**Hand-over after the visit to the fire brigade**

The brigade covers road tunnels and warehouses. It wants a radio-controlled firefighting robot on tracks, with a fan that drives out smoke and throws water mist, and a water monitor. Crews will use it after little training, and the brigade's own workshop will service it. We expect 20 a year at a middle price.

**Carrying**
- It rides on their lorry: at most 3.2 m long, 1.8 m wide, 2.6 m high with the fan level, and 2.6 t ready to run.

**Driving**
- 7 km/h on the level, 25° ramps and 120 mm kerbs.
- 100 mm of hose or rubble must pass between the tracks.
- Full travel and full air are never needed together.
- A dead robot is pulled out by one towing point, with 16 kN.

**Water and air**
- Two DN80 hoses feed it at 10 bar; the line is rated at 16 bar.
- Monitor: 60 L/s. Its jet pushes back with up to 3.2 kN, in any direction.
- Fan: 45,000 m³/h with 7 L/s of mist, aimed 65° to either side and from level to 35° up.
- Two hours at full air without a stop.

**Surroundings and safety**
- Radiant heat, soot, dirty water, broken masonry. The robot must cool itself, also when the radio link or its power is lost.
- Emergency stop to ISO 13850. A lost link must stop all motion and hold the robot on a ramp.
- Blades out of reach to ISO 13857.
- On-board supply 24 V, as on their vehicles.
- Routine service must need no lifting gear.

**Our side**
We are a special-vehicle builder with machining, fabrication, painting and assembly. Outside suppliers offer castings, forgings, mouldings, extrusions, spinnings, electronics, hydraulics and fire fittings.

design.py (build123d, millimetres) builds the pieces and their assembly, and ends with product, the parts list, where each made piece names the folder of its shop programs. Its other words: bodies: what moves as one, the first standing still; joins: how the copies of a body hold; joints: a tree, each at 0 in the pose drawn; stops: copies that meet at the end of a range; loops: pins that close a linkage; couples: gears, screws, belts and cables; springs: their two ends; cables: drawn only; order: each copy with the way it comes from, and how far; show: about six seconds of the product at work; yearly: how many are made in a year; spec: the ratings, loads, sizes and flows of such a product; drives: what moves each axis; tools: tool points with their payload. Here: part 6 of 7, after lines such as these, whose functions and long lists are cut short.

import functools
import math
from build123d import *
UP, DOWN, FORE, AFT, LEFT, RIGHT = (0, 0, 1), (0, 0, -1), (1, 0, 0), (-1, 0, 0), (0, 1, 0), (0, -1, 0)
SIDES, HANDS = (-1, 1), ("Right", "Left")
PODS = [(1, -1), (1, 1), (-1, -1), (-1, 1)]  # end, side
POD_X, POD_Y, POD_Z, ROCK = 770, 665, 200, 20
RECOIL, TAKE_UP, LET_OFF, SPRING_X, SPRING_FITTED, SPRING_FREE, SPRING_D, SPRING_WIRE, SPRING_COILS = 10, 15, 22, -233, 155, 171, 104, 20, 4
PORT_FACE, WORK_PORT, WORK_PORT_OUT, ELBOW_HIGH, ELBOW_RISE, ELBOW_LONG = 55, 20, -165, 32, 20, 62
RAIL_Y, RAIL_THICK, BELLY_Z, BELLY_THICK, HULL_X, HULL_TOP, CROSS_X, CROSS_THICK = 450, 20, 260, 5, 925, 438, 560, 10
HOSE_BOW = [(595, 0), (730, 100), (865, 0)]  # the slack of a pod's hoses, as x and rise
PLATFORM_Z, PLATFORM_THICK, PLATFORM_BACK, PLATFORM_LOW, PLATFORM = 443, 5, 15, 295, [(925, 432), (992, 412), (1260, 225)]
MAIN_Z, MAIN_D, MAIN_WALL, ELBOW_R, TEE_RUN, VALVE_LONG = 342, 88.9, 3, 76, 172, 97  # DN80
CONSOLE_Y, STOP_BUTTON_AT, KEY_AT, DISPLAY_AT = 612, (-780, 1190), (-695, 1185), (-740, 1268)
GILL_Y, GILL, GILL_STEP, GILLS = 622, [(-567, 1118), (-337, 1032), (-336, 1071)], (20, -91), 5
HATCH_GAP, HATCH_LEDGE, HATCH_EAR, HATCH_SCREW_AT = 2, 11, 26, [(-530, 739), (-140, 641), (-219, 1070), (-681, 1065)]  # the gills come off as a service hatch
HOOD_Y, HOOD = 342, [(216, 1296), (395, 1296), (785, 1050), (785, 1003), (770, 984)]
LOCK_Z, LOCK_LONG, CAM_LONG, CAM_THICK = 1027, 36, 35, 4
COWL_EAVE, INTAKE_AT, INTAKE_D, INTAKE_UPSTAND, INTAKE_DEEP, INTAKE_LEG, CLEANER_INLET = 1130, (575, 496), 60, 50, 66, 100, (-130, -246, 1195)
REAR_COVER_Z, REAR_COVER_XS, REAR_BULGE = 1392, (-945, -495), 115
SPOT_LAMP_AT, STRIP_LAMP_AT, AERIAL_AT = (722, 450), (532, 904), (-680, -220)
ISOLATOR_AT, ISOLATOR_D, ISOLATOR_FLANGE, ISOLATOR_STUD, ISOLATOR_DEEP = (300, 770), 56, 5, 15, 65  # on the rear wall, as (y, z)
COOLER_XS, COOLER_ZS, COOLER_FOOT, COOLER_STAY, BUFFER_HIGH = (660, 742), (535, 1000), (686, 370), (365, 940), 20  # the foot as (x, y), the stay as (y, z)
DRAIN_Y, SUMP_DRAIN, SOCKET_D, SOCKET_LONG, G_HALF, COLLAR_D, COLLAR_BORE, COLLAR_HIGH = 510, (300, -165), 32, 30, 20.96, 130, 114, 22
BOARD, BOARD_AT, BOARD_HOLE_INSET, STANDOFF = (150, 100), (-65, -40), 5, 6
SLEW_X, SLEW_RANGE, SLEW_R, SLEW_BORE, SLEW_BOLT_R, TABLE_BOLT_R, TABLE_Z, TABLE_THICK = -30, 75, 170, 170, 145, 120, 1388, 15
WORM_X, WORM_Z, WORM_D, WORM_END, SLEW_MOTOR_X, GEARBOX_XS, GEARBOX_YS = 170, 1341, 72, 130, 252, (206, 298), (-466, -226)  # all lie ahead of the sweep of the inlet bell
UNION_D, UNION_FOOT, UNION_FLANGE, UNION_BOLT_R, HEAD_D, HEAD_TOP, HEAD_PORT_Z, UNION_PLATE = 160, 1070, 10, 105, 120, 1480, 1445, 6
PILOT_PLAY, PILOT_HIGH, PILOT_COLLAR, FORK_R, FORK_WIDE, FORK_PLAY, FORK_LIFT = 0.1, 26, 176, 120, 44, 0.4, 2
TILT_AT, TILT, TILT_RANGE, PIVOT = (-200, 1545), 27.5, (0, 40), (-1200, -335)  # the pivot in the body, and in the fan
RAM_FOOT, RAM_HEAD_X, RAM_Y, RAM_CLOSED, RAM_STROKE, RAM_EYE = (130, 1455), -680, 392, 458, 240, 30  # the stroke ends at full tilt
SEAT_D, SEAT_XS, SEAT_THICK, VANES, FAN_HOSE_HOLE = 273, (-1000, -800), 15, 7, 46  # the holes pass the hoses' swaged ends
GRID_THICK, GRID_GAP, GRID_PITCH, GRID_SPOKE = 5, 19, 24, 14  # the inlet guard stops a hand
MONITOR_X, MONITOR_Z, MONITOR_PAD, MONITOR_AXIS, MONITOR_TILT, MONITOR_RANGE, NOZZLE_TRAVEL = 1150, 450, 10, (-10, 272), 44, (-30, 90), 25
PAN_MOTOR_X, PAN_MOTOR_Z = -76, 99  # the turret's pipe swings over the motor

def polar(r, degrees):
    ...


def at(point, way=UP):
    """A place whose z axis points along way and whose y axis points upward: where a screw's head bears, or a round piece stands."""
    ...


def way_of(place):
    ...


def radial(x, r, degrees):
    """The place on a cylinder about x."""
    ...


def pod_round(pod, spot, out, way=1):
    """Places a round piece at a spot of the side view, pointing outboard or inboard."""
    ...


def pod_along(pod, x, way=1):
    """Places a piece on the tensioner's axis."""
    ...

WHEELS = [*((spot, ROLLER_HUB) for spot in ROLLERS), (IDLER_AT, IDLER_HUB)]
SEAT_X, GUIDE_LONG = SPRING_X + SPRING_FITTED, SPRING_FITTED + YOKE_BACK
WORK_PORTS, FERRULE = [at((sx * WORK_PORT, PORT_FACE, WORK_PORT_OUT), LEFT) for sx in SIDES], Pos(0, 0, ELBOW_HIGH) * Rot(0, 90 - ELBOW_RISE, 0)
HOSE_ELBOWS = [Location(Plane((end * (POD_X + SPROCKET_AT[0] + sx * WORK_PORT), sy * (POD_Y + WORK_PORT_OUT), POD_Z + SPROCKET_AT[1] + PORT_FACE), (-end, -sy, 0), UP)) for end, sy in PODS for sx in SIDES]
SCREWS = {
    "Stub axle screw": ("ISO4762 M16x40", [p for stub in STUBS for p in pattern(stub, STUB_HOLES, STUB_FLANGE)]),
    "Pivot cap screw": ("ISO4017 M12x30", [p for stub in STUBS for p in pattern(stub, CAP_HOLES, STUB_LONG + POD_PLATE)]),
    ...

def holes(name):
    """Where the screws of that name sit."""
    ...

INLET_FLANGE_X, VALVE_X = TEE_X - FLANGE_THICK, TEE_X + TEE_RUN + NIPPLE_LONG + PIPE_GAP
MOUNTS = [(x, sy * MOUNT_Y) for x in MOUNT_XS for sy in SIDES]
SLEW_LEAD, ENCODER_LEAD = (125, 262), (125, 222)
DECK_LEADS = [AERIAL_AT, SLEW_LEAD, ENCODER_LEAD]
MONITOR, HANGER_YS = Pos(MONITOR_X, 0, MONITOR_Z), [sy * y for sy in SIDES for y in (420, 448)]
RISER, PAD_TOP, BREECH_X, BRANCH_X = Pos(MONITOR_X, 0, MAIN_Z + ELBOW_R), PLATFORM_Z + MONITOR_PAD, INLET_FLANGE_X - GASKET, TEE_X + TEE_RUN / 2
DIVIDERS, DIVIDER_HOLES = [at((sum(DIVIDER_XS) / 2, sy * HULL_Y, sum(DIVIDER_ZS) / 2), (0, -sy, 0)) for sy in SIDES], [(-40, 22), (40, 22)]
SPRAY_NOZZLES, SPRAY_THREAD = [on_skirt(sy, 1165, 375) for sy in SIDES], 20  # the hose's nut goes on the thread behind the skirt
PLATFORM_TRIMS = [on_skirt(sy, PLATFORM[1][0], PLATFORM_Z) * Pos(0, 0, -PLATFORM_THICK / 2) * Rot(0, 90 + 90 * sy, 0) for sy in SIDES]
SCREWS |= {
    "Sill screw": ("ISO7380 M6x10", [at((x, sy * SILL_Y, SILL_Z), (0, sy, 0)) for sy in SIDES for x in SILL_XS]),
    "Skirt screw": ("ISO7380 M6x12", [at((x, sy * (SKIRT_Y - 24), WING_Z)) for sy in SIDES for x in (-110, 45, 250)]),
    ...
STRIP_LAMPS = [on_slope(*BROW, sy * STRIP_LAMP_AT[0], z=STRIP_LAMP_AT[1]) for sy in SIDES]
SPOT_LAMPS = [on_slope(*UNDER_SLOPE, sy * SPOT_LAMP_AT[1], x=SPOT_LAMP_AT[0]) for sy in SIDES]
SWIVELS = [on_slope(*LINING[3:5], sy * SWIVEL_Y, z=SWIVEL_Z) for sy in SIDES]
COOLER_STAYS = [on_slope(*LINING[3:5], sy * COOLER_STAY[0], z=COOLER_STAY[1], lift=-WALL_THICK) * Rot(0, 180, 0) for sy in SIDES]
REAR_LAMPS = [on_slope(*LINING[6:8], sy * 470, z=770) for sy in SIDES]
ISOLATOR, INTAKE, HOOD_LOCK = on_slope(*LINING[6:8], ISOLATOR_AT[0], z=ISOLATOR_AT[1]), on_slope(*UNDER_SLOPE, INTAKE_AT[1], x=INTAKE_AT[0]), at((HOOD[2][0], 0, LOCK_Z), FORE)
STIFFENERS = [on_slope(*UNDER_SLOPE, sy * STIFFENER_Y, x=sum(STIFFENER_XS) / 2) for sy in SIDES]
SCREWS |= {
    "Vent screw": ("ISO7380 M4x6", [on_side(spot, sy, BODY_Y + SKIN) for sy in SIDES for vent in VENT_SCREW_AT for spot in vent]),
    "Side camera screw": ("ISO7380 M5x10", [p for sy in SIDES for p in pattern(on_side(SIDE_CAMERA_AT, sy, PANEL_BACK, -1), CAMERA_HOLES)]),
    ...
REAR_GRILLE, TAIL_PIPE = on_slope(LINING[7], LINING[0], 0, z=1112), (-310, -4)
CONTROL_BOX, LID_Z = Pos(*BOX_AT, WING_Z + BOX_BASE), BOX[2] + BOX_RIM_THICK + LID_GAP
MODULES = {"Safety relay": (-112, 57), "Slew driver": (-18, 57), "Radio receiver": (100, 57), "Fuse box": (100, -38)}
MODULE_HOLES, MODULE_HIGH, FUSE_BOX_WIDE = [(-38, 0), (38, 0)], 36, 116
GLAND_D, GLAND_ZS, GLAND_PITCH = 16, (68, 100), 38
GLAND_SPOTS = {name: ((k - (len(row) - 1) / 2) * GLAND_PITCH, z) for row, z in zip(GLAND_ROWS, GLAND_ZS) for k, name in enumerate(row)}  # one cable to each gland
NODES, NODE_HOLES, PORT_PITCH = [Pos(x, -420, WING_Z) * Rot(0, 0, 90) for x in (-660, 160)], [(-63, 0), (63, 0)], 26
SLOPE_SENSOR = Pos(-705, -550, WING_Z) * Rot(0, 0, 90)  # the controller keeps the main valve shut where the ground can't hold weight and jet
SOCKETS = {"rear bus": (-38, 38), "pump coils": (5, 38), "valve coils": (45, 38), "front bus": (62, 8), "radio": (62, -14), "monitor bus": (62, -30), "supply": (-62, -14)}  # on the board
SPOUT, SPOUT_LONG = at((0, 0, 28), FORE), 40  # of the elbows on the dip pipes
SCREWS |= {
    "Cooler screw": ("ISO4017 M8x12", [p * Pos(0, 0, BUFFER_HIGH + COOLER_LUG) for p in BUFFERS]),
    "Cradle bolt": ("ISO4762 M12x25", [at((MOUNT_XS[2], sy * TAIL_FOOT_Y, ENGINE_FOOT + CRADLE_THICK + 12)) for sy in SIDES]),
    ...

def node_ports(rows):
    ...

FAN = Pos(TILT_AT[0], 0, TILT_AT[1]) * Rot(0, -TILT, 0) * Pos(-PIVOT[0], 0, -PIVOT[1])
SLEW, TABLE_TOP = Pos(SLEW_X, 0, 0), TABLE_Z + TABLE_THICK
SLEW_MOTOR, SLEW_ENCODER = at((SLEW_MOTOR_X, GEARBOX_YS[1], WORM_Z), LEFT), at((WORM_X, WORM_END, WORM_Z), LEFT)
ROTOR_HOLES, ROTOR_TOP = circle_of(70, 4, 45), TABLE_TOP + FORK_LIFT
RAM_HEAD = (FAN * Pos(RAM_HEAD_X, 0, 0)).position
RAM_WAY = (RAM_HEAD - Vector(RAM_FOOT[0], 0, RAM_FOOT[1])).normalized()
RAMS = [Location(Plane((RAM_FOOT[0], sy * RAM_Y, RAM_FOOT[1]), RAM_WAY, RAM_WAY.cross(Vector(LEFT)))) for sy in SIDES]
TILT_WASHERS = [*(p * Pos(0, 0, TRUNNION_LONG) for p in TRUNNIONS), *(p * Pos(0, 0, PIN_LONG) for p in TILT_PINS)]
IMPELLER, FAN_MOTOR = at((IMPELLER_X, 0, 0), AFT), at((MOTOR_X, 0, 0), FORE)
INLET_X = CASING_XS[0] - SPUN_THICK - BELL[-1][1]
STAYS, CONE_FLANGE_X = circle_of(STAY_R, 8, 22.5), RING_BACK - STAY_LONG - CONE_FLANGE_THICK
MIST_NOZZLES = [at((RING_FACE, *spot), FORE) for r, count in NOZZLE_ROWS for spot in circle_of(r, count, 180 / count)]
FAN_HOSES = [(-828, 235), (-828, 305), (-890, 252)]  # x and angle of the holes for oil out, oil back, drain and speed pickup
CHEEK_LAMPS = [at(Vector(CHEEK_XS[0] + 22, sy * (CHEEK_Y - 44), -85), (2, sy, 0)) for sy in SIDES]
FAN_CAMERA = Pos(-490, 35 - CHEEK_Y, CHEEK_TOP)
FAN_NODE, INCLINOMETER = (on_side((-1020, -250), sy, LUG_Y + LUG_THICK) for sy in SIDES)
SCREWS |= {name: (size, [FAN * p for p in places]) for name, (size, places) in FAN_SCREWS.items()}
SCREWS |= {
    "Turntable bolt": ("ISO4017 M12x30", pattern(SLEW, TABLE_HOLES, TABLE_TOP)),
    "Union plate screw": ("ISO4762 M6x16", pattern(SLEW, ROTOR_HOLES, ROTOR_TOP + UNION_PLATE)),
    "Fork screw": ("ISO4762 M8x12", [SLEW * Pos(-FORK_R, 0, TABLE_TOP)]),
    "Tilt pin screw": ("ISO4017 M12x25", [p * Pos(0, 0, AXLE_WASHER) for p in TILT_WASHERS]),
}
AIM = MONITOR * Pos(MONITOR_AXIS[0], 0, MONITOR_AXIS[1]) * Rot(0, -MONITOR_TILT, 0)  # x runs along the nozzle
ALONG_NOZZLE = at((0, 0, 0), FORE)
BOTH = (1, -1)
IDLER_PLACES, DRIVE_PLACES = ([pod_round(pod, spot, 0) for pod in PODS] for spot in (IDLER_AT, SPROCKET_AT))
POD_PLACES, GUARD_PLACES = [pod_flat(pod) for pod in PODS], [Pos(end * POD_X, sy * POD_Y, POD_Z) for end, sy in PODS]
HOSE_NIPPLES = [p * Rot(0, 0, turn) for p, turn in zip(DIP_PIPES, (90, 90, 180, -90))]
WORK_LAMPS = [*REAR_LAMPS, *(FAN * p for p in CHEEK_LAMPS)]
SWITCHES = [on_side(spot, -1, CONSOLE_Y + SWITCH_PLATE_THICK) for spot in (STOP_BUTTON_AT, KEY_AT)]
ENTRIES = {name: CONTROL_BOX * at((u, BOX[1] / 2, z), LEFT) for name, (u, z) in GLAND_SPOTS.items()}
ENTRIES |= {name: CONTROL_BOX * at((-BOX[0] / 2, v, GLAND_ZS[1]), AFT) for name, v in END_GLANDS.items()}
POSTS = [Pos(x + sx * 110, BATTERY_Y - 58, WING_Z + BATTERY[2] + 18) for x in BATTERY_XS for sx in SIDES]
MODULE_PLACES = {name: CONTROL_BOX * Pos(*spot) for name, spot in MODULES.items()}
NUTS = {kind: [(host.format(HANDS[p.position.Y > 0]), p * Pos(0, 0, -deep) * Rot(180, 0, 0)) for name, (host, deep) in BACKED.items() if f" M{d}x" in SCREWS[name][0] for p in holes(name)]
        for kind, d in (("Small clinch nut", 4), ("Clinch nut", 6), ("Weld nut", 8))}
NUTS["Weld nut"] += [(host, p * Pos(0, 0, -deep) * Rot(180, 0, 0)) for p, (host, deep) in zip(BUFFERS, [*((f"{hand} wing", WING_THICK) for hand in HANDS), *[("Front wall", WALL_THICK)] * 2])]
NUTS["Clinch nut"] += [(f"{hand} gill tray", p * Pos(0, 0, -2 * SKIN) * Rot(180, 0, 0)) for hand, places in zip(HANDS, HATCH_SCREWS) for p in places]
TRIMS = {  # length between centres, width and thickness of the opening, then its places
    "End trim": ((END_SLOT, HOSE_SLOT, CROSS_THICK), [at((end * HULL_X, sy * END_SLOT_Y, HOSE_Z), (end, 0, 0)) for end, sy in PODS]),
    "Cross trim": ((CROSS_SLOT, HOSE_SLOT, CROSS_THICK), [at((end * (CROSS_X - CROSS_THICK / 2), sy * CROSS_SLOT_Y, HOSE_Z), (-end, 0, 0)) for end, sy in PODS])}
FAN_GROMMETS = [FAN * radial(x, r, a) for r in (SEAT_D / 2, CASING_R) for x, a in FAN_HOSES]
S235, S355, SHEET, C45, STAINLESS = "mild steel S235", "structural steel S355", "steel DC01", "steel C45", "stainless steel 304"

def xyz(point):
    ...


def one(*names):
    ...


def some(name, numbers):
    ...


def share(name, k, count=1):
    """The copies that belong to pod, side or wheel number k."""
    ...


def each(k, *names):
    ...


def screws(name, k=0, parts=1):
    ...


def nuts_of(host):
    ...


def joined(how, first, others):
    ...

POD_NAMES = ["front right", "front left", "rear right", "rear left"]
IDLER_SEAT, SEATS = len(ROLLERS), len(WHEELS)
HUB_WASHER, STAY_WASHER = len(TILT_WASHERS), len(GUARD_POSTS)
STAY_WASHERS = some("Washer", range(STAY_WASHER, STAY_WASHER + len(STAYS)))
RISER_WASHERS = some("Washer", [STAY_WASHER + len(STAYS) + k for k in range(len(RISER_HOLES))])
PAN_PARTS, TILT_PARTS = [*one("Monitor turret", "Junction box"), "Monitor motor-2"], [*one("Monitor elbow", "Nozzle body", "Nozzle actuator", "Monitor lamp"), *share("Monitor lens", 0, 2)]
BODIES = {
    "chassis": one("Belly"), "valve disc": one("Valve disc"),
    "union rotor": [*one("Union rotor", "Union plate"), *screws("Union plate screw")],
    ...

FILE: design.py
# Welds are MAG fillets; TIG on stainless, aluminium, tanks and control box; spot welds on gill screens and lid frame; projection welds on nuts.
JOINS = [
    *joined("weld", "Belly-1", [*share("Rail", 0, 2), *share("Cross plate", 0, 4), *one("Front plate", "Rear plate")]),
    *joined("weld", "Platform-1", [*one("Platform back", "Monitor pad"), *share("Platform rib", 0, 2)]), *joined("weld", "Platform back-1", share("Platform rib", 0, 2)),
    ["Left wing-1", "Battery frame-1", "weld"], *joined("weld", "Front plate-1", [*share("Apron lug", 0, 2), *share("Corner lug", 0, 2)]), *joined("weld", "Slew pad-1", ["Hanger beam-2", "Front beam-1"]),
    *joined("weld", "Weld tee-1", one("Inlet flange", "Grooved nipple")), *joined("weld", "Weld elbow-1", one("Water main", "Riser flange")), ["Belly-1", "Drain socket-3", "weld"],
    *joined("clamp", "Grip coupling-1", ["Grooved nipple-2", "Water main-1"]),
    *(j for k in (0, 1) for half in each(k, "Upper coupling half", "Lower coupling half") for j in joined("clamp", half, ["Main valve-1", *each(k, "Grooved nipple")])),
    ["Right side panel-1", "Console-1", "weld"], ["Left shoulder-1", "Intake cowl-1", "weld"], ["Apron-1", "Nose-1", "weld"], ["Rear wall-1", "Rear grille-1", "weld"],
    *(join for plate in one("Box base", "Box rim") for join in joined("weld", plate, one("Box wall", "Gland wall"))), [*one("Box wall", "Gland wall"), "weld"],
    ["Left shoulder-1", "Intake elbow-1", "weld"], ["Box lid-1", "Lid frame-1", "weld"], ["Box lid-1", "Lid gasket-1", "glue"], ["Battery-2", "Terminal fuse-1", "clamp"], ["Battery-1", "Battery terminal-1", "clamp"],
    *joined("glue", "Battery bar-1", share("Battery pad", 0, 2)), *joined("glue", "Platform-1", share("Platform trim", 0, 2)),
    *([f"{host}-1", *each(k, kind), "weld" if kind == "Weld nut" else "press"] for kind, rows in NUTS.items() for k, (host, _) in enumerate(rows)),
    *([*each(k, "Work lamp", "Work lamp lens"), "glue"] for k in range(len(WORK_LAMPS))),
    *joined("snap", "Seat drum-1", share("Fan grommet", 0, 3)), *joined("snap", "Fan casing-1", share("Fan grommet", 1, 3)), ["Outlet cone-1", "Cone flange-1", "weld"],
    *joined("weld", "Turntable-1", [*share("Tilt bracket", 0, 4), *share("Cylinder bracket", 0, 2)]), ["Turntable-1", "Rain ring-1", "glue"],
    *joined("weld", "Fan casing-1", [*one("Inlet rim", "Outlet rim", "Saddle"), *share("Tilt lug", 0, 2), *share("Cheek shelf", 0, 2), *share("Trunnion", 1, 2), *share("Guide vane", 0, VANES)]),
    *joined("weld", "Seat drum-1", ["Motor seat-1", *share("Guide vane", 0, VANES)]),
    *joined("weld", "Ring back-1", [*one("Inner band", "Outer band", "Feed stub"), *share("Ring stay", 0, len(STAYS))]), *joined("weld", "Ring face-1", [*one("Inner band", "Outer band"), *share("Mouth post", 0, 4)]),
]
JOINTS = [
    {"name": "fan slew", "type": "hinge", "on": "chassis", "moves": "turntable", "at": [SLEW_X, 0, TABLE_Z], "axis": UP, "range": [-SLEW_RANGE, SLEW_RANGE]},  # the controller limits it
    {"name": "rotary union", "type": "hinge", "on": "chassis", "moves": "union rotor", "at": [SLEW_X, 0, ROTOR_TOP], "axis": UP},
    {"name": "fan tilt", "type": "hinge", "on": "turntable", "moves": "fan", "at": [TILT_AT[0], 0, TILT_AT[1]], "axis": RIGHT, "range": [a - TILT for a in TILT_RANGE]},
    {"name": "fan rotor", "type": "hinge", "on": "fan", "moves": "impeller", "at": xyz(FAN * IMPELLER), "axis": xyz(way_of(FAN * IMPELLER))},
    {"name": "monitor pan", "type": "hinge", "on": "chassis", "moves": "monitor turret", "at": xyz(MONITOR), "axis": UP, "range": [-90, 90]},
    {"name": "monitor tilt", "type": "hinge", "on": "monitor turret", "moves": "monitor barrel", "at": xyz(AIM), "axis": RIGHT, "range": [a - MONITOR_TILT for a in MONITOR_RANGE]},
    {"name": "nozzle pattern", "type": "slide", "on": "monitor barrel", "moves": "nozzle sleeve", "at": xyz(AIM), "axis": xyz(way_of(AIM * ALONG_NOZZLE)), "range": [-NOZZLE_TRAVEL, 0]},
    {"name": "main valve", "type": "hinge", "on": "chassis", "moves": "valve disc", "at": [VALVE_X + VALVE_LONG / 2, 0, MAIN_Z], "axis": UP, "range": [0, 90]},
]
# Only the travel drives have brakes. Slew and monitor are held by their self-locking worms, and the tilt by the valves on its cylinders; the main valve shuts by its spring
# Fan: 2600 rpm x 35 / 28 cm3 x 0.95 x 0.95 = 2930 rpm, with 86 L/min; 110 N m take 260 bar, and 42 of the engine's 55 kW. Cooling fan, alternator, charge and gear pumps take 8 kW.
# Tracks: 86 L/min a side give 170 rpm. The controller swashes the fan pump back when the tracks need more than the 5 kW that are left
DRIVES = [
    {"joint": "fan slew", "by": one("Slew housing", "Slew ring"), "rated": 600, "peak": 1200, "speed": 9},
    {"joint": "fan rotor", "by": one("Fan motor", "Fan shaft"), "rated": 110, "peak": 120, "speed": 2900 * 6},
    {"joint": "monitor pan", "by": one("Monitor base", "Monitor turret"), "rated": 80, "peak": 150, "speed": 24},
    {"joint": "monitor tilt", "by": one("Monitor turret", "Monitor elbow"), "rated": 150, "peak": 250, "speed": 10},
    {"joint": "nozzle pattern", "by": one("Nozzle body", "Nozzle sleeve"), "rated": 500, "peak": 800, "speed": 8},
    {"joint": "main valve", "by": one("Main valve", "Valve disc"), "rated": 50, "peak": 80, "speed": 12},
    {"joint": "fan tilt", "by": one("Cylinder barrel", "Cylinder rod"), "rated": 3600, "peak": 4800, "speed": 8},  # two cylinders share this torque, at 30 and 40 bar; one is named
]
LOOPS = [{"between": ["union rotor", "turntable"], "type": "slot", "along": FORE, "at": [SLEW_X - FORK_R, 0, ROTOR_TOP + UNION_PLATE / 2], "axis": UP}]
STOPS, COUPLES, SPRINGS = [], [], []

for k, (hand, sy) in enumerate(zip(HANDS, SIDES)):
    barrel, ram = f"{hand.lower()} cylinder", f"{hand.lower()} ram"
    BODIES |= {barrel: each(k, "Cylinder barrel"), ram: each(k, "Cylinder rod")}
    JOINTS += [{"name": f"{barrel} swing", "type": "hinge", "on": "turntable", "moves": barrel, "at": xyz(RAMS[k]), "axis": RIGHT},
               {"name": f"{barrel} stroke", "type": "slide", "on": barrel, "moves": ram, "at": xyz(RAMS[k]), "axis": xyz(RAM_WAY)}]
    LOOPS.append({"between": [ram, "fan"], "at": [RAM_HEAD.X, sy * RAM_Y, RAM_HEAD.Z], "axis": RIGHT})
    rail, wing_copy, sill_bar, beam, lid, plinth, tray = *each(k, "Rail"), f"{hand} wing-1", *each(k, "Sill bar", "Side beam", "Tank lid", "Filler plinth"), f"{hand} gill tray-1"
    JOINS += [*joined("weld", rail, [wing_copy, *one("Front plate", "Rear plate"), *share("Gusset", k, 4), *(c for name in ("Cross plate", "Outrigger") for c in some(name, (k, k + 2))),
                                     *some("Engine bearer", range(k, len(MOUNTS), 2))]),
              *joined("weld", wing_copy, share("Gusset", k, 4)), *joined("weld", sill_bar, share("Gusset", k, 4)),
              *joined("weld", beam, [*one("Rear beam", "Front beam"), *share("Hanger beam", 0, 2), *some("Cage post", (k, k + 2)), *each(k, "Cage brace")]), ["Front beam-1", *each(k + 2, "Cage brace"), "weld"],
              *([*each(j, "Cage post", name), "weld"] for j in (k, k + 2) for name in ("Cage foot", "Cage brace")),
              *joined("weld", *each(k, "Tank base"), share("Tank wall", k, 2)), [*share("Tank wall", k, 2), "weld"], *joined("weld", lid, [*share("Tank wall", k, 2), *share("Dip pipe", k, 2), *each(k, "Filler neck", "Cleaning collar")]),
              *joined("weld", f"{hand} side panel-1", [tray, f"{hand} louvre-1"]), *joined("weld", *each(k, "Gill hatch"), [*share("Gill blade", k, GILLS - 1), *each(k, "Gill screen")]), *joined("weld", plinth, [f"{hand} shoulder-1", *each(k, "Plinth lid")]),
              *joined("weld", *each(k, "Hull rib"), [*one("Belly", "Front plate"), *each(k, "Cross plate")]), *joined("weld", *each(k, "Trunnion stay"), [*one("Fan casing", "Outlet rim"), *each(k + 2, "Trunnion")]),
              [*each(k, "Cylinder bracket", "Trunnion"), "weld"], [*each(k, "Tilt lug", "Tilt bush"), "press"], ["Saddle-1", *each(k, "Tilt lug"), "weld"],
              ["Fan casing-1", *each(k, "Front arm"), "weld"], [*each(k, "Tilt lug", "Rear arm"), "weld"], [f"{hand} cheek-1", *each(k, "Cheek rib"), "weld"], [beam, *each(k, "Panel bearer"), "weld"],
              *joined("weld", *each(k, "Apron bar"), [rail, sill_bar]), ["Rear wall-1", *each(k, "Wall tab"), "weld"], [*each(k, "Tank base", "Drain socket"), "weld"],
              *([*each(2 * k + j, "Dip pipe"), *each(j, ("Fuel nipple", "Oil nipple")[k]), "weld"] for j in (0, 1))]

for k, (name, pod) in enumerate(zip(POD_NAMES, PODS)):
    frame, yoke, sprocket, (end, sy) = f"{name} pod", f"{name} yoke", f"{name} sprocket", pod
    plates, idler_seat = each(k, "Inner pod plate", "Outer pod plate"), k * SEATS + IDLER_SEAT
    BODIES[frame] = [*plates, *each(k, "Pod web", "Spring abutment", "Stop bar", "Pivot tube", "Grease nipple", "Travel motor", "Track"), *(c for piece in ("Pivot bush", "Skid", "Hose elbow") for c in share(piece, k, 2)),
                     *share("Roller axle", k, IDLER_SEAT), *share("Axle washer", k, 2 * IDLER_SEAT),
                     *each(k, "Recoil spring", "Spring guide", "Guide washer", "Preload screw", "Tension rod", "Tension nut", "Lock nut"), *share("Washer", k, 3),
                     *(c for j in range(IDLER_SEAT) for piece in ("Inner ring", "Wheel spacer") for c in share(piece, k * SEATS + j, 2)), f"{name.capitalize()} guard-1", *share("Guard post", k, 3),
                     *(c for piece in ("Roller screw", "Travel drive screw", "Guard screw") for c in screws(piece, k, 4))]
    BODIES[yoke] = [*each(k, "Yoke back", "Idler axle"), *(c for piece in ("Yoke arm", "Slot cover", "Idler screw") for c in share(piece, k, 2)),
                    *share("Inner ring", idler_seat, 2), *share("Wheel spacer", idler_seat, 2)]
    BODIES[sprocket] = [*each(k, "Travel hub", "Sprocket"), *screws("Sprocket screw", k, 4)]
    JOINS += [*(j for plate in plates for j in joined("weld", plate, each(k, "Pod web", "Spring abutment", "Pivot tube"))), [*each(k, "Pivot tube", "Stop bar"), "weld"],
              *([plate, skid, "weld"] for plate, skid in zip(plates, share("Skid", k, 2))),
              *joined("press", *each(k, "Pivot tube"), share("Pivot bush", k, 2)), *joined("weld", *each(k, "Yoke back"), share("Yoke arm", k, 2)), [*each(k, "Spring guide", "Tension rod"), "glue"]]
    JOINTS += [{"name": f"{name} rock", "type": "hinge", "on": "chassis", "moves": frame, "at": xyz(POD_PLACES[k]), "axis": LEFT, "range": [-ROCK, ROCK], "holds_by": "load"},  # it swings freely and the ground sets it
               {"name": f"{name} recoil", "type": "slide", "on": frame, "moves": yoke, "at": xyz(pod_along(pod, SPRING_X)), "axis": [end, 0, 0], "range": [0, RECOIL]},
               {"name": f"{name} track", "type": "hinge", "on": frame, "moves": sprocket, "at": xyz(DRIVE_PLACES[k]), "axis": LEFT}]
    DRIVES.append({"joint": f"{name} track", "by": each(k, "Travel motor", "Travel hub"), "rated": 560, "peak": 900, "speed": 150 * 6, "brake": True})
    STOPS += [*({"joint": f"{name} rock", "at": angle, "between": [post, *each(k, "Stop bar")]} for angle, post in zip((-ROCK, ROCK), share("Stop post", k, 2))),
              {"joint": f"{name} recoil", "at": 0, "between": each(k, "Yoke back", "Guide washer")},
              {"joint": f"{name} recoil", "at": RECOIL, "between": each(k, "Yoke back", "Spring guide")}]
    SPRINGS.append({"copy": f"Recoil spring-{k + 1}", "from": [yoke, xyz(pod_along(pod, SPRING_X))], "to": [frame, xyz(pod_along(pod, SEAT_X))]})
    for j, (spot, _) in enumerate(WHEELS):
        wheel, copy, pin = (f"{name} idler", *each(k, "Idler", "Idler axle")) if j == IDLER_SEAT else (f"{name} roller {j + 1}", *each(k * IDLER_SEAT + j, "Roller", "Roller axle"))
        BODIES[wheel] = [copy, *share("Outer ring", k * SEATS + j, 2), *share("Wheel seal", k * SEATS + j, 2)]
        JOINS += [*joined("press", copy, BODIES[wheel][1:]), *joined("glue", pin, share("Wheel spacer", k * SEATS + j, 2))]
        JOINTS.append({"name": wheel, "type": "hinge", "on": yoke if j == IDLER_SEAT else frame, "moves": wheel, "at": xyz(pod_round(pod, spot, 0)), "axis": LEFT})
        COUPLES.append({"follows": wheel, "drive": f"{name} track", "between": [copy, *each(k, "Sprocket")], "belt": f"Track-{k + 1}"})


# ---------------------------------------------------------------- order of assembly
# Each weldment is painted after its last weld, before bushes, clinch nuts and rubber go in; cables and hoses are laid before the panels go on
def put(names, way=UP, travel=300, **more):
    return {"put": names, "from": xyz(Vector(way).normalized()), "travel": travel, **more}


def group(name, steps, way=UP, travel=300, **more):
    return [{"group": name, "steps": steps}, put([f"@{name}"], way, travel, **more)]


def driven(name, numbers=None, singly=False, clear=2):
    """Drives a set of screws, or those of these numbers: one step for each direction, or for each screw."""
    (size, places), ways = SCREWS[name], {}
    for k in range(len(places)) if numbers is None else numbers:
        ways.setdefault(tuple(xyz(way_of(places[k]))), []).append(k)
    return [put(some(name, ks), way, int(size.split("x")[1]) + clear) for way, row in ways.items() for ks in ([[k] for k in row] if singly else [row])]


def part_of(name, k, parts):
    count = len(holes(name)) // parts
    return driven(name, range(k * count, (k + 1) * count))


def from_aside(name, lift, numbers=None):
    """Upright screws under a roof: each is brought in from its own side of the robot."""
    places = holes(name)
    return [{"put": each(k, name), "path": [[0, 0, lift], [0, math.copysign(350, places[k].position.Y), 0]]} for k in numbers or range(len(places))]


def nuts_into(host):
    ways = {}
    for copy, place in nuts_of(host):
        ways.setdefault(tuple(xyz(way_of(place))), []).append(copy)
    return [put(row, way, 10) for way, row in ways.items()]


def with_nuts(host, way=UP, travel=300):
    return group(f"{host.lower()} with nuts", [{"put": one(host)}, *nuts_into(host)], way, travel)


def trimmed(name):
    return [put(each(k, name), way_of(place), 25) for k, place in enumerate(TRIMS[name][1])]


def on_hand(name, sy):
    return driven(name, [k for k, p in enumerate(holes(name)) if p.position.Y * sy > 0])


def wheel_steps(wheel, seat, sy):
    """Bearings, seals and spacers go in from both ends; the seals' lips hold the spacers until the axle is in."""
    return [{"put": wheel}, *(put(each(2 * seat + j, *names), (0, sy * way, 0), 40) for j, way in enumerate(BOTH) for names in (("Inner ring", "Outer ring"), ("Wheel seal",), ("Wheel spacer",)))]


def roller_steps(k, j):
    number, sy = k * IDLER_SEAT + j, PODS[k][1]
    return [*group(f"{POD_NAMES[k]} roller set {j + 1}", wheel_steps(each(number, "Roller"), k * SEATS + j, sy), DOWN, 120), put(each(number, "Roller axle"), (0, sy, 0), 170),
            *(put([washer], (0, sy * way, 0), 20) for washer, way in zip(share("Axle washer", number, 2), BOTH))]


def pod_steps(k):
    (end, sy), name = PODS[k], POD_NAMES[k]
    out, inward, ahead = Vector(0, sy, 0), Vector(0, -sy, 0), Vector(end, 0, 0)
    yoke = [{"put": each(k, "Yoke back")}, *(put(each(2 * k + j, "Yoke arm"), out * way, 30) for j, way in enumerate(BOTH)), put(each(k, "Recoil spring"), ahead, 30), put(each(k, "Spring guide"), ahead, 190),
            put(each(k, "Guide washer"), -ahead, 20), *part_of("Preload screw", k, 4), put(each(k, "Tension rod"), ahead, 40), put(each(k, "Tension nut"), ahead, 80),
            *group(f"{name} idler set", wheel_steps(each(k, "Idler"), k * SEATS + IDLER_SEAT, sy), -ahead, 200)]
    steps = [{"put": each(k, "Inner pod plate")}, put(each(k, "Pivot tube"), out, 200), put(each(k, "Pod web", "Spring abutment"), out, 200), put(each(k, "Outer pod plate"), out, 50), put(each(k, "Stop bar"), inward, 50),
             put(share("Skid", k, 2), DOWN, 50),
             *(put(each(2 * k + j, "Pivot bush"), out * way, 70) for j, way in enumerate(BOTH)), put(each(k, "Grease nipple"), ahead, 10), *group(f"{name} tensioner", yoke, -ahead, 600), put(each(k, "Idler axle"), out, 170),
             *(put(each(2 * k + j, "Slot cover"), out * way, 20) for j, way in enumerate(BOTH)), *part_of("Idler screw", k, 4),
             put(each(k, "Lock nut"), ahead, 80),
             *(step for j in range(IDLER_SEAT) for step in roller_steps(k, j)),
             *part_of("Roller screw", k, 4), put(each(k, "Travel motor", "Travel hub"), out, 340), *part_of("Travel drive screw", k, 4), put(each(k, "Sprocket"), out, 100), *part_of("Sprocket screw", k, 4),
             put(share("Hose elbow", k, 2), UP, 20),
             {"put": each(k, "Track"), "in_place": "wound"}]  # it is endless, and goes on together with the sprocket while the idler is drawn back
    return [put(each(k, "Stub axle"), out, 100), *part_of("Stub axle screw", k, 4), put(share("Stop post", k, 2), DOWN, 150), *from_aside("Stop post screw", 82, (2 * k, 2 * k + 1)),
            *group(f"{name} pod set", steps, out, 400), put(each(k, "Pivot cap"), out, 60), *part_of("Pivot cap screw", k, 4)]


def side_steps(k):
    hand, sy = HANDS[k], SIDES[k]
    out, inward = Vector(0, sy, 0), Vector(0, -sy, 0)
    console = [*nuts_into("Console"), put(one("Switch plate"), out, 40), *driven("Switch plate screw"), put(one("Display", "Stop button", "Key switch"), out, 70), *driven("Display screw"), put(share("Switch nut", 0, 2), inward, 50)]
    steps = [{"put": [f"{hand} side panel-1"]}, put([f"{hand} gill tray-1"], inward, 60), put([f"{hand} louvre-1"], inward, 60),
             *[put(one("Console"), inward, 60)] * (sy < 0), *nuts_into(f"{hand} side panel"), *nuts_into(f"{hand} gill tray"), put(each(k, "Rear vent", "Front vent"), out, 20), *on_hand("Vent screw", sy), put(each(k, "Side camera"), out, 20), *on_hand("Side camera screw", sy),
             put(each(k, "Hand rail"), UP, 100), *on_hand("Hand rail screw", sy), *console * (sy < 0)]
    hatch = [{"put": each(k, "Gill hatch")}, put(each(k, "Gill screen"), inward, 40), put(share("Gill blade", k, GILLS - 1), out, 40)]
    return [*group(f"{hand.lower()} side", steps, out, 300), *(step for name in ("Panel screw", "Panel top screw", "Slope screw", "Face screw", "Rear wall screw") for step in on_hand(name, sy)),
            put(each(k, "Strip lamp"), way_of(STRIP_LAMPS[k]), 100), *on_hand("Strip lamp screw", sy), *group(f"{hand.lower()} hatch", hatch, out, 60), put(share("Hatch screw", k, len(HATCH_SCREW_AT)), out, 40)]


def in_turn(names, way=UP, travel=300):
    return [put([name], way, travel) for name in names]


def both_sides(name, travel=100, count=1, first=0):
    return [put(share(name, first + k, count), (0, sy, 0), travel) for k, sy in enumerate(SIDES)]


FAN_AHEAD, FAN_UP = way_of(FAN * FAN_MOTOR), way_of(FAN)
CHASSIS_STEPS = [{"put": one("Belly")}, *both_sides("Rail"), put([*share("Cross plate", 0, 4), *one("Front plate", "Rear plate")]), put([*share("Hull rib", 0, 2), *share("Apron lug", 0, 2), *share("Engine bearer", 0, len(MOUNTS)), "Drain socket-3"]),
                 *(put(some("Outrigger", (k, k + 2)), (0, sy, 0), 100) for k, sy in enumerate(SIDES)), *both_sides("Gusset", 200, 4), *both_sides("Sill bar"), put([*share("Apron bar", 0, 2), *share("Corner lug", 0, 2)], FORE, 60),
                 *with_nuts("Right wing"), *with_nuts("Left wing"),
                 put(one("Battery frame")), put(some("Floor grommet", (1, 2)), UP, 20), *trimmed("End trim"), *trimmed("Cross trim")]
LINE_STEPS = [{"put": one("Water main")}, put(one("Weld elbow"), FORE, 30), put(one("Riser flange"), UP, 30), put(one("Grip coupling"), AFT, 60),
              *group("valve piece", [{"put": one("Weld tee")}, put(one("Inlet flange"), AFT, 30), put(one("Grooved nipple"), FORE, 30),
                                     *both_sides("Strainer", 40), put(one("Mist valve"), LEFT, 40), put(one("Spray valve"), RIGHT, 40),
                                     put(one("Main valve", "Valve disc"), FORE, 30), put(["Grooved nipple-2"], FORE, 30), put(share("Lower coupling half", 0, 2), DOWN, 70),
                                     *({"put": each(k, "Upper coupling half"), "path": [[0, 0, 50], [0, -200, 0]]} for k in (0, 1)), *driven("Coupling bolt")], AFT, 60)]
# The line goes in with its grip coupling loose, and finds its length when both flanges are screwed to hull and platform; the hull is still open then
WATER_STEPS = [*group("water line", LINE_STEPS), *driven("Inlet flange screw"), put(one("Breech seal"), AFT, 30), put(one("Breech"), AFT, 50), *driven("Breech bolt", singly=True),
               *group("platform set", [{"put": one("Platform")}, put(one("Platform back"), DOWN), put(share("Platform rib", 0, 2), DOWN), put(one("Monitor pad"), UP, 30),
                                       *(put(each(k, "Spray nozzle"), way_of(p), 30) for k, p in enumerate(SPRAY_NOZZLES)),
                                       *(put(each(k, "Platform trim"), (p * Pos(-1, -1, 0)).position - p.position, 30) for k, p in enumerate(PLATFORM_TRIMS)),
                                       put(one("Floor grommet"), UP, 20), put(one("Front camera"), FORE, 30), *driven("Front camera screw")]),
               *driven("Platform bolt"), *driven("Corner screw"), put(RISER_WASHERS, DOWN, 40), *driven("Riser screw"), *driven("Grip screw"), *with_nuts("Splash tray", DOWN, 100), *driven("Tray screw")]
BOX_STEPS = [{"put": one("Box base")}, *in_turn(one("Box wall", "Gland wall", "Box rim"), UP, 150), put(share("Standoff", 0, 4), UP, 150),
             put(share("Gland", 0, len(GLAND_SPOTS)), LEFT, 20), put(share("Gland nut", 0, len(GLAND_SPOTS)), RIGHT, 10),
             put([*each(len(GLAND_SPOTS), "Gland"), "Vent plug-1"], AFT, 20), put(some("Gland nut", range(len(GLAND_SPOTS), len(ENTRIES))), FORE, 10),
             put(one("Controller board", *MODULES), UP, 150), *driven("Board screw"), *driven("Module screw")]
POWER_STEPS = [*both_sides("Sill", 30), *driven("Sill screw"), *(step for hand, sy in zip(HANDS, SIDES) for step in with_nuts(f"{hand} skirt", (0, sy, 0), 100)), *driven("Skirt screw"),
               *(put(each(k, "Flow divider"), way_of(p), 100) for k, p in enumerate(DIVIDERS)), *driven("Divider screw"), put([*share("Engine mount", 0, len(MOUNTS)), *share("Buffer", 0, 2)], UP, 100),
               *group("front set", [{"put": one("Front wall")}, *nuts_into("Front wall"), put(share("Buffer", 1, 2), way_of(COOLER_STAYS[0]), 30),
                                    put(one("Right swivel", "Left swivel"), way_of(SWIVELS[0]), 50), *driven("Swivel screw"), put(share("Diffuser", 0, 2), DOWN, 40),
                                    put(share("Deflector spacer", 0, 6), DOWN, 40), put(share("Deflector", 0, 2), DOWN, 40), *driven("Deflector screw")], UP), *driven("Front wall screw"),
               {"put": one("Cooler"), "path": [[-60, 0, 0], [0, 0, 700]]}, *driven("Cooler screw"),
               {"group": "power pack", "steps": [{"put": one("Engine")}, put(one("Pumps"), AFT, 50), *driven("Pump bolt"), put(one("Pump cradle"), DOWN, 50), *driven("Cradle bolt")]},
               {"put": ["@power pack"], "path": [[-50, 0, 0], [0, 0, 700]]}, *driven("Engine bolt"),
               *(step for k, fluid in enumerate(("Fuel", "Oil")) for step in group(f"{fluid.lower()} tank", [
                   {"put": each(k, "Tank base")}, put(each(k, "Drain socket"), DOWN, 40), *in_turn([*share("Tank wall", k, 2), *each(k, "Tank lid", "Filler neck", "Cleaning collar"), *share("Dip pipe", k, 2)], UP, 500),
                   put([*share(f"{fluid} nipple", 0, 2), *each(k, "Cleaning cover")], UP, 50)], UP, 700)), *driven("Tank screw"), put(share("Drain plug", 0, 3), DOWN, 30),
               put(share("Battery", 0, 2)), put([*share("Battery sleeve", 0, 3), "Terminal fuse-1", "Battery terminal-1"]),
               *group("battery clamp", [{"put": one("Battery bar")}, put(share("Battery pad", 0, 2), DOWN, 20)]), *driven("Battery bolt"), put(one("Valve block")), *driven("Valve block screw"), put([*share("Bus node", 0, 2), *each(1, "Inclinometer")]), *driven("Node screw")]
CAGE_STEPS = [{"put": one("Front beam")}, *both_sides("Side beam"), *both_sides("Panel bearer"), put([*one("Rear beam"), *share("Hanger beam", 0, 2)], UP, 100), put(one("Slew pad"), UP, 50),
              *(put(share(name, 0, 4), DOWN) for name in ("Cage post", "Cage brace", "Cage foot")), put(one("Air cleaner", "Silencer"), DOWN, 800), *driven("Hanger screw"), *with_nuts("Deck", UP, 100), *driven("Deck screw"),
              put(share("Deck grommet", 0, len(DECK_LEADS)), UP, 20), put(one("Union stator", "Union rotor"), DOWN, 1000), *driven("Union screw"), put(one("Pilot ring"), UP, 220)]
BODY_STEPS = [*group("cage", CAGE_STEPS, UP, 900), *driven("Cage bolt", singly=True, clear=200), put(share("Cage nut", 0, 8), DOWN, 25),
              {"group": "control set", "steps": BOX_STEPS}, {"put": ["@control set"], "path": [[0, 0, 80], [0, -350, 0]]}, *from_aside("Control box screw", 200),
              *group("lid set", [{"put": one("Box lid")}, *in_turn(one("Lid frame", "Lid gasket"), DOWN, 50)], UP, 60), *driven("Lid screw"),
              *(step for k, (hand, sy) in enumerate(zip(HANDS, SIDES)) for step in group(f"{hand.lower()} shoulder set", [
                  {"put": [f"{hand} shoulder-1"]}, *[put(one("Intake elbow"), -way_of(INTAKE), 60)] * k, *in_turn([*each(k, "Filler plinth", "Plinth lid"), *one("Intake cowl") * k], UP, 200), *nuts_into(f"{hand} shoulder"), put(each(k, "Shoulder grommet"), way_of(SPOT_LAMPS[k]), 20),
                  put(each(k, "Spot lamp"), way_of(SPOT_LAMPS[k]), 50), *on_hand("Spot lamp screw", sy), put(each(k, "Shoulder stiffener"), -way_of(STIFFENERS[k]), 20), *on_hand("Stiffener screw", sy)])),
              *driven("Shoulder screw"), *driven("Shoulder lip screw"), put(one("Slew housing", "Slew ring", "Slew gearbox", "Slew motor", "Slew encoder"), UP, 220), *driven("Slewing drive bolt", singly=True, clear=60),
              put(share("Filler cap", 0, 2), UP, 40), {"put": one("Tail cover"), "path": [[0, 0, 50], [-300, 0, 0]]}, *driven("Tail cover screw"),
              *group("rear set", [{"put": one("Rear wall")}, put(one("Rear grille"), way_of(REAR_GRILLE), 50), put(share("Wall tab", 0, 2), FORE, 50), *nuts_into("Rear wall"),
                                  *(put(each(k, "Work lamp", "Work lamp lens"), way_of(p), 30) for k, p in enumerate(REAR_LAMPS)), *driven("Rear lamp screw"),
                                  put(one("Battery switch"), way_of(ISOLATOR), 80), *driven("Isolator screw")], AFT), *from_aside("Rear foot screw", 100), *driven("Wall tab screw"),
              *group("nose set", [{"put": one("Apron")}, put(one("Nose"), UP, 50), *with_nuts("Grille", FORE, 50), *driven("Grille screw")], FORE, 400), *driven("Apron screw"), *driven("Apron lug screw"), *driven("Apron lip screw"),
              *side_steps(0), *side_steps(1),
              *group("hood set", [{"put": one("Hood")}, put(one("Hood lock"), FORE, 50), *in_turn(["Switch nut-3", "Lock cam-1"], AFT, 45), *driven("Cam screw")],
                     FORE, 700, turn={"at": [HOOD[0][0], 0, LOCK_Z], "axis": RIGHT, "angle": 1.5}),
              *driven("Hood screw"), *group("rear cover set", [{"put": one("Rear cover")}, put(one("Aerial"), UP, 30), *driven("Aerial screw")], UP, 150), *driven("Rear cover screw"), *driven("Cover lip screw")]
FAN_STEPS = [{"put": one("Fan casing")}, put(one("Inlet rim"), -FAN_AHEAD, 50), put(one("Outlet rim"), FAN_AHEAD, 50),
             *group("stator", [{"put": one("Seat drum")}, put(one("Motor seat"), -FAN_AHEAD, 50), put(share("Guide vane", 0, VANES), FAN_AHEAD)], FAN_AHEAD, 450), put(one("Saddle"), -FAN_UP),
             *both_sides("Tilt lug", 200), *(step for name in ("Cheek shelf", "Front arm", "Rear arm") for step in both_sides(name)), *both_sides("Trunnion", first=2), *both_sides("Trunnion stay"), *both_sides("Tilt bush", 40),
             *(put(each(k, "Fan grommet"), way_of(p), 12) for k, p in enumerate(FAN_GROMMETS)),
             put(one("Fan motor", "Fan shaft"), FAN_AHEAD, 520), *driven("Fan motor bolt"), put(one("Fan key"), Plane(FAN * IMPELLER).x_dir, 30),
             put(one("Impeller"), -FAN_AHEAD),
             put(each(HUB_WASHER, "End washer"), -FAN_AHEAD), *driven("Impeller screw"), *in_turn(one("Fairing spacer", "Fairing"), FAN_AHEAD), *driven("Fairing screw"),
             put(one("Inlet bell"), -FAN_AHEAD, 50), *driven("Bell screw"), put(one("Inlet guard"), -FAN_AHEAD, 50), *driven("Inlet guard screw"),
             *({"put": each(k, "Guard nut"), "path": [xyz(FAN_AHEAD * 10), xyz((p.position - (FAN * Pos(INLET_X - GRID_THICK, 0, 0)).position) / 3)]} for k, p in enumerate(holes("Inlet guard screw"))),
             *group("cone set", [{"put": one("Outlet cone")}, put(one("Cone flange"), FAN_AHEAD, 60)], FAN_AHEAD, 350), *driven("Cone screw", singly=True),
             *group("mist ring", [{"put": one("Ring back")}, put([*share("Ring stay", 0, len(STAYS)), "Feed stub-1"], -FAN_AHEAD, 30), put(one("Inner band", "Outer band"), FAN_AHEAD, 30), put(one("Ring face"), FAN_AHEAD, 30),
                                  put(share("Mouth post", 0, 4), FAN_AHEAD, 30), put([*share("Mist nozzle", 0, len(MIST_NOZZLES)), "Flush plug-1"], FAN_AHEAD, 30)], FAN_AHEAD, 100),
             *in_turn(STAY_WASHERS, -FAN_AHEAD, 40), *driven("Stay bolt", singly=True),
             put(one("Shroud"), FAN_AHEAD, 650), *driven("Shroud screw"), put(one("Mouth ring"), FAN_AHEAD, 30), *driven("Mouth ring screw"), put(one("Top cover"), FAN_UP, 450), *driven("Top cover screw"),
             put(one("Inclinometer"), LEFT, 220), put(one("Fan node"), RIGHT, 220), *driven("Lug module screw")]
TURRET_STEPS = [*group("turntable set", [{"put": one("Turntable")}, put([*share("Tilt bracket", 0, 4), *share("Cylinder bracket", 0, 2)], UP, 50), *both_sides("Trunnion")], UP, 120), *driven("Turntable bolt"),
                *driven("Fork screw"), *in_turn(one("Rain ring", "Union plate"), UP, 100), *driven("Union plate screw"),
                *group("fan set", FAN_STEPS, UP, 400), *both_sides("Tilt pin"), *(put(each(k, "Cylinder barrel", "Cylinder rod"), (0, sy, 0), 150) for k, sy in enumerate(SIDES)),
                *(put(each(k, "End washer"), way_of(p), 20) for k, p in enumerate(TILT_WASHERS)), *driven("Tilt pin screw", singly=True),
                *(step for k, (hand, sy) in enumerate(zip(HANDS, SIDES)) for step in group(f"{hand.lower()} cheek set", [
                    {"put": [f"{hand} cheek-1"]}, put(each(k, "Cheek rib"), (0, -sy, 0), 100), *nuts_into(f"{hand} cheek"), put(each(k + 2, "Work lamp", "Work lamp lens"), way_of(FAN * CHEEK_LAMPS[k]), 30), *on_hand("Cheek lamp screw", sy), put(each(k, "Marker lamp"), (0, sy, 0), 30),
                    *on_hand("Marker screw", sy), *[put(one("Fan camera"), FAN_UP, 30), *driven("Fan camera screw")] * (sy < 0)], (0, sy, 0), 200)), *driven("Cheek screw"), *driven("Arm screw")]
ORDER = [*CHASSIS_STEPS, *WATER_STEPS, *(step for k in range(len(PODS)) for step in pod_steps(k)), *POWER_STEPS, *BODY_STEPS, *TURRET_STEPS,
         put(one("Main seal"), UP, 30), put([*one("Monitor base", "Monitor motor"), *PAN_PARTS, *TILT_PARTS, *BODIES["nozzle sleeve"]], UP, 100), *driven("Monitor bolt", (0, 1, 2, 5, 6, 7), singly=True),
         *({"put": each(k, "Monitor bolt"), "path": [[0, 0, 57], [-60, 0, 0], [0, -300, 0], [0, 0, 300]]} for k in (3, 4)),  # these two come in under the worm
         *(step for k, (name, (_, sy)) in enumerate(zip(POD_NAMES, PODS)) for step in (put(share("Guard post", k, 3), (0, sy, 0), 80), put([f"{name.capitalize()} guard-1"], (0, sy, 0), 250),
                                                                                     put(share("Washer", k, 3), (0, sy, 0), 20), *part_of("Guard screw", k, 4)))]


# All are tied to frame or cage every 300 mm and end in plugs, lugs or swaged fittings, which are left out
# The front pods' hoses wear woven nylon sleeves from cross plate to travel drive, which are left out too
# Supply: two 12 V batteries in series and the alternator give 24 V, 55 A. The minus post's only lead goes to the master switch on the rear wall, and from there to the engine, where all returns meet.
# On the plus post, 250 A fuse the 35 mm2 lead of starter and alternator, and 80 A the 16 mm2 lead to the fuse box. Every branch has its own fuse there.
# Key: its own two cores of 1 mm2 take 24 V from a 3 A fuse ahead of the isolator relay to its on contact, and back to that relay's coil in the fuse box. Its start contact is an input of the rear node.
# Logic rail, 24 V, 12 A in all: front node (7 A; fuse 10 A), rear node with the spray valve (3.5 A; 5 A), controller board with radio (1 A; 3 A; 5 V and 3.3 V are made on the board). It stays on after a stop, and with it all cameras and lamps.
# Drive rail, 24 V, 48 A at most, out to the safety relay's two 70 A contacts and back by 10 mm2 (60 A): slew driver (30 A peak, 4 mm2; 30 A), monitor (7.5 A, 15 A at start, 2.5 mm2; 15 A),
# the board's eight coil outputs (0.8 A each, 1.5 mm2; 10 A), the rear node's main and mist valves (2.1 A; 5 A) and the front node's fuel solenoid and starter relay (2 A; 5 A).
# Each node's power cable has a pair of 2.5 mm2 for each rail, and an L-coded M12 plug for 16 A; no other plug of a node carries more than 2 A.
# The stop button's two contacts and the radio's watchdog hold the safety relay. When it drops, the pumps centre, the brake valve vents and the spring brakes of the travel drives close,
# main and mist valve shut by their springs in 8 s, the valves on the cylinders hold the fan, slew and monitor stop on their worms, and the engine's fuel is cut.
# The spray valve is not on that rail. The controller opens it on command and when the radio link is lost, and its spring opens it without power, so the robot stays cooled while its hoses are charged.
# Board: five pump coils by the pump loom; two tilt coils and the brake coil by the valve loom. Each coil lies between its own high-side switch, which reads its current and trips at 1.5 A, and its own low-side switch.
# The board's first CAN goes to radio, slew driver and nodes; its second, by the monitor bus (a shielded pair, 120 ohms at each end), to the monitor's junction box. Slew driver: slew motor.
# Video goes by Ethernet from each camera to its node's switch, and by the two video cables to the radio.
# Rear node: display, slope sensor, the key's start contact, rear lamps, main, mist and spray valves, side cameras, rear speed pickups.
# Front node: engine governor and starter relay, slew encoder, front camera, spot and strip lamps, level senders, front speed pickups and, through the slip ring, the fan node.
# Fan node: inclinometer, rotor speed pickup, cheek lamps, markers, aiming camera. The monitor's junction box drives its three motors with position sensors, and its lamp.
# Oil, water and leads pass the slewing drive in the rotary union, so nothing twists. From its head to the fan they hang in free loops, cut 100 mm longer than full tilt asks.
def cable(d, *way, finish="black rubber"):
    """A cable or hose through the corners of its way, each rounded. A body's name hands it on to that body over a slack loop."""
    runs, through = [("chassis", [])], []
    for item in way:
        if isinstance(item, str):
            runs.append((item, []))
        else:
            runs[-1][1].append(Vector(xyz(item)))
    for body, corners in (run for run in runs if run[1]):
        ways = [(q - p).normalized() for p, q in zip(corners, corners[1:])]
        marks = [(corners[0], ways[0])]
        for corner, u, v in zip(corners[1:], ways, ways[1:]):
            lead = max(1, 3.2 * d * math.tan(math.radians(u.get_angle(v) / 2)))
            marks += [(corner - u * lead, u), (corner + v * lead, v)]
        through += [[body, xyz(point), xyz(heading)] for point, heading in [*marks, (corners[-1], ways[-1])]]
    return {"d": d, "finish": finish, "through": through}


def in_fan(*points):
    return [FAN * (p if isinstance(p, Location) else Pos(p)) for p in points]


def off(place, by, u=0, v=0, z=0):
    """A lead's way from a face of the piece at that place."""
    return [place * Pos(u, v, z), place * Pos(u, v, z + by)]


def node(place, k, rise=110, rows=4):
    return off(place, rise, *node_ports(rows)[k], 38)


def fan_port(k, rise=60):
    return node(FAN_NODE, k, rise, 2)


def terminal(name, u, v=0, to=GLAND_ZS[0]):
    return off(MODULE_PLACES[name], to - MODULE_HIGH - 10, u, v, MODULE_HIGH + 10)


def socket(name, to=GLAND_ZS[0]):
    return off(CONTROL_BOX * Pos(*BOARD_AT, STANDOFF + 1.6), to - STANDOFF - 1.6, *SOCKETS[name])


def gland(name, inside=50, outside=62):
    return off(ENTRIES[name], inside + outside, z=-inside)[not inside:]


def isolator(sx):
    return off(ISOLATOR, -60, sx * ISOLATOR_STUD, z=-ISOLATOR_DEEP)


def union(d, angle, z, lead):
    """A lead's way out of the side of the rotary union's stator or head."""
    return off(SLEW * at((0, 0, z), (*polar(1, angle), 0)), lead, z=d / 2)

def spout(k, lead):
    return off(HOSE_NIPPLES[k] * SPOUT, lead, z=SPOUT_LONG)


def coil(place, r, pitch, turns, corners):
    """Turns about the z axis of that place."""
    return [place * Pos(*polar(r, 360 * k / corners), pitch * k / corners) for k in range(turns * corners + 1)]


def to_monitor(z, beside, x):
    """Up through the platform's grommet, and by three loose turns, which give the slack for the pan, to the junction box."""
    turns = coil(Location(Plane((1050, -158, 524), (-6, -5, 0), (-5, 6, 0))) * Pos(0, 0, -beside), 65, 16, 3, 12)
    return [(*xyz(turns[0])[:2], z), *turns, "monitor turret", *off(MONITOR, 10, x, -90, 150)]


def to_pod(k, y, z, u, out, up=PORT_FACE):
    """From the hull through an end plate to a port of a travel drive; the work ports have elbows.
    The last tie is at the cross plate: the line slides through the end plate's trim as the pod rocks, and a free bow gives and takes the length."""
    end, sy = PODS[k]
    elbow = off(HOSE_ELBOWS[2 * k + (u > 0)] * FERRULE, 10, z=ELBOW_LONG)
    port = off(DRIVE_PLACES[k] * at((-u * end * sy, up, out), LEFT), 10)
    return [*((end * x, sy * y, z + rise) for x, rise in HOSE_BOW), (end * (HULL_X + 15), sy * y, z), f"{POD_NAMES[k]} pod", *reversed(elbow if out == WORK_PORT_OUT else port)]


REAR_NODE, FRONT_NODE = NODES
LIVE, COIL_LOOM, UPPER = "red rubber", 8, GLAND_ZS[1]
ON_MONITOR = lambda *points: [MONITOR * Pos(p) for p in points]
CABLES = [
    cable(11, *off(POSTS[1], 45), *off(POSTS[2], 45)[::-1], finish=LIVE),
    cable(11, *off(POSTS[3], 65, v=-28, z=5), (65, 185, 790), (65, 185, 730), finish=LIVE),
    cable(11, *off(POSTS[0], 130, v=-28, z=5), *isolator(-1)[::-1]),  # minus post to master switch
    cable(11, *isolator(1), (-600, 240, 880), (-20, 100, 880), (-20, 100, 807)),  # master switch to engine
    cable(8, (450, 200, 796), (450, 200, 700), (240, 200, 700), finish=LIVE),  # alternator to starter, well below the manifold
    cable(8, *terminal("Fuse box", 20, 25, UPPER), *gland("plus"), (-187, -313, 820), (-187, 280, 820), (65, 340, 709), (65, 389, 709), finish=LIVE),
    cable(8, *terminal("Fuse box", -5, 25, UPPER), *gland("minus"), (-225, -313, 690), (-225, -370, 780), (-200, -300, 860), (-20, -100, 860), (-20, -100, 807)),
    *(cable(7, *terminal("Fuse box", -20, v, z), *terminal("Safety relay", u, -5, z)[::-1]) for u, v, z in ((20, 8, 84), (10, -2, 76))),
    cable(7, *terminal("Fuse box", -20, 33, 84), *terminal("Slew driver", 0, -5, 84)[::-1]),
    cable(6, *terminal("Fuse box", -20, -20), *socket("supply")[::-1]),
    cable(5, *terminal("Radio receiver", 0, -6, 63), *socket("radio", 63)[::-1]),
    cable(5, *terminal("Slew driver", 12, 5, 63), *terminal("Radio receiver", 10, 0, 63)[::-1]),
    cable(5, *terminal("Radio receiver", 20, 5, 112), *terminal("Safety relay", -20, 5, 112)[::-1]),
    cable(6, *terminal("Safety relay", -2), *gland("stop button", 0), (-434, -313, 760), (STOP_BUTTON_AT[0], -500, 760), *off(SWITCHES[0], -65, z=-47)[::-1]),
    cable(6, *terminal("Radio receiver", -24, 5), *gland("aerial", 0), (-244, -313, 820), (*AERIAL_AT, 920), (*AERIAL_AT, REAR_COVER_Z)),
    cable(COIL_LOOM, *socket("pump coils", UPPER), *gland("pump coils"), (-453, -313, 810), (-400, -20, 810), (-400, -20, 770)),
    cable(COIL_LOOM, *socket("valve coils", UPPER), *gland("valve coils"), (-415, -313, 710), (-20, -490, 710), (-20, -490, 665)),
    cable(9, *terminal("Slew driver", 22, -4, UPPER), *gland("slew motor", 57), (-377, -313, 760), (-340, -470, 860), (110, -470, 1030), (125, -300, 1250), (*SLEW_LEAD, 1250), (*SLEW_LEAD, WORM_Z),
          *off(SLEW * SLEW_MOTOR, 70, z=400)[::-1]),
    cable(5, *node(FRONT_NODE, 13, 450), (112, -300, 1258), (*ENCODER_LEAD, 1258), (*ENCODER_LEAD, WORM_Z), SLEW * SLEW_ENCODER * Pos(0, 0, 50)),
    cable(8, *terminal("Fuse box", -8, -32, UPPER), *gland("rear power", 60, 52), (-621, -323, 618), *node(REAR_NODE, 3, 70)[::-1]),
    cable(5, *socket("rear bus"), *gland("rear bus", 35, 52), (-647, -323, 586), *node(REAR_NODE, 7, 38)[::-1]),
    cable(6, *terminal("Radio receiver", -18, -6), *gland("rear video", 59, 72), (-673, -303, 586), *node(REAR_NODE, 11, 38)[::-1]),
    cable(8, *terminal("Fuse box", 4, -20, UPPER), *gland("front power", 55, 52), (121, -323, 618), *node(FRONT_NODE, 15, 70)[::-1]),
    cable(5, *socket("front bus"), *gland("front bus", 35, 52), (147, -323, 586), *node(FRONT_NODE, 11, 38)[::-1]),
    cable(6, *terminal("Radio receiver", -10, 5), *gland("front video", 48, 72), (173, -303, 586), *node(FRONT_NODE, 7, 38)[::-1]),
    cable(9, *terminal("Fuse box", -10, 15, UPPER), *gland("monitor", 50, 72), (215, -303, 618), (215, -290, 370), (940, -290, 370), *to_monitor(370, -3, -110)),
    cable(6, *socket("monitor bus"), *gland("monitor bus", 30, 86), (200, -289, 578), (200, -262, 378), (640, -262, 378), (900, -280, 358), (940, -280, 358), *to_monitor(358, 4.5, -135)),

    cable(6, *node(REAR_NODE, 12), (DISPLAY_AT[0], -597, 800), (DISPLAY_AT[0], -597, DISPLAY_AT[1] - 32)),
    cable(6, *terminal("Fuse box", -20, -32, UPPER), *gland("key", 50, 55), (-545, -500, 700), *off(SWITCHES[1], -65, 5, z=-47)[::-1], finish=LIVE),  # the key's on contact
    cable(6, *node(REAR_NODE, 8), *off(SWITCHES[1], -65, -5, z=-47)[::-1]),  # the key's start contact
    cable(6, *node(REAR_NODE, 2, 90), (-590, -280, 638), (-590, -280, 480), (-590, -80, 480)),
    cable(6, *node(REAR_NODE, 15, 80), (-736, -280, 628), (-736, -220, 540), (-736, 230, 540), *((x, 230, 400) for x in (-736, BRANCH_X + 42))),  # mist valve
    cable(6, *node(REAR_NODE, 14, 95), (-728, -210, 643), *((x, -210, 400) for x in (-728, BRANCH_X + 42))),  # spray valve
    cable(5, *node(REAR_NODE, 1, 50), (-592, -480, 598), *off(SLOPE_SENSOR, 54, z=34)[::-1]),  # slope sensor
    cable(6, *node(FRONT_NODE, 3), (270, -300, 760), (270, -225, 760)),
    cable(6, *node(FRONT_NODE, 2, 85), (235, -300, 633), (235, -300, 320), (980, -300, 320), (1225, -60, 320), (1225, 0, 405), (PLATFORM[2][0], 0, 405)),
    cable(8, *node(FRONT_NODE, 14, 330), (SLEW_X, -200, 920), *union(UNION_D, 270, 1200, 120)[::-1]),
    cable(8, "turntable", *union(HEAD_D, 215, 1462, 30), "fan", *in_fan((-1060, -220, -395), (-1060, -400, -380), *fan_port(0)[::-1])),
    cable(5, "fan", *in_fan(*fan_port(1, 35), (-1020, -376, -368), (-1020, 376, -368), *off(INCLINOMETER, 39, z=34)[::-1])),
    cable(5, "fan", *in_fan(*fan_port(3, 25), (-915, -335, -300), *(radial(FAN_HOSES[2][0] - 6, r, FAN_HOSES[2][1]) for r in (400, 55)))),
    cable(5, "fan", *in_fan(*fan_port(7), (-940, -410, -140), (-700, -470, -110), *off(FAN_CAMERA, -45)[::-1])),
    cable(6, "monitor turret", *ON_MONITOR((-150, -40, 290), (-150, 62, 290), (-150, 62, 400), (-110, 62, 400))),
    cable(6, "monitor turret", *ON_MONITOR((-160, -60, 160), (-160, -60, 140)), "chassis",
          *ON_MONITOR((-180, -20, 15), (-180, 130, 15), (-180, 130, PAN_MOTOR_Z), (PAN_MOTOR_X - 28, 130, PAN_MOTOR_Z))),  # a free loop, for the whole pan
    cable(6, "monitor turret", *ON_MONITOR((-100, -60, 320), (-100, -60, 345)), "monitor barrel", *(AIM * Pos(x, y, 118) for x, y in ((120, 70), (175, 70), (175, -40), (215, -40)))),  # a free loop, for the whole tilt
    cable(4, "monitor turret", *ON_MONITOR((46, 0, 150), (70, 0, 150)), "monitor barrel", *coil(AIM * at((170, 70, -85), (4, 0, 1)), 15, 15, 9, 8), AIM * Pos(315, 84, -22)),  # a coiled cord

    cable(32, *spout(2, 130), (0, 460, 800), (-500, 460, 800), (-600, 230, 660), (-600, 70, 660)),  # oil tank to pumps
    cable(25, (-200, 70, 700), (-200, 305, 700), (COOLER_XS[0], 305, 660)),  # the pumps' cases to the cooler
    cable(25, (COOLER_XS[0], 305, 840), (575, 305, 840), *spout(3, 115)[::-1]),  # cooler to oil tank
    cable(16, (-720, -50, 640), (-720, -170, 640), (-640, -230, 760), (-45, -340, 760), (-45, -340, 560), (-45, -435, 560)),  # gear pump to valve block
    cable(16, (0, -435, 600), (0, -345, 600), (0, -290, 720), (-260, -200, 720), (-260, -70, 700)),  # valve block to the pumps' cases
    cable(10, (-150, -70, 690), (-150, -250, 690), (-80, -290, 600), (-80, -435, 600)),  # charge pressure to the brake valve
    *(cable(16, *spout(k, lead), *corner, (x, -290, 800), (x, -225, 800)) for k, lead, corner, x in ((0, 165, [], 310), (1, 60, [(450, -290, 1028)], 450))),  # fuel
    cable(14, (SUMP_DRAIN[0], -115, 445), (*SUMP_DRAIN, 445), (*SUMP_DRAIN, BELLY_Z + SOCKET_LONG)),  # the sump drains through the belly
    cable(INTAKE_D + 4, *(INTAKE * Pos(0, INTAKE_LEG + lead, -INTAKE_DEEP) for lead in (0, 225)), (260, *CLEANER_INLET[1:]), CLEANER_INLET),  # silicone duct from the cowl to the air cleaner
    cable(48, (-100, -310, 1127), (-40, -310, 1127), (230, -162, 1145), (230, -162, 975)),  # air cleaner to engine
    cable(48, (-100, 310, 1117), (-40, 310, 1117), (230, 160, 1178), (230, 160, 990), finish=STAINLESS),  # exhaust; its lagging is left out
    cable(48, (-590, 310, 1117), (-1100, 310, 1117), finish=STAINLESS),
    *(cable(32, (520, -y, z), (520, -300, z), (COOLER_XS[0], -300, z)) for y, z in ((135, 960), (157, 660))),  # coolant
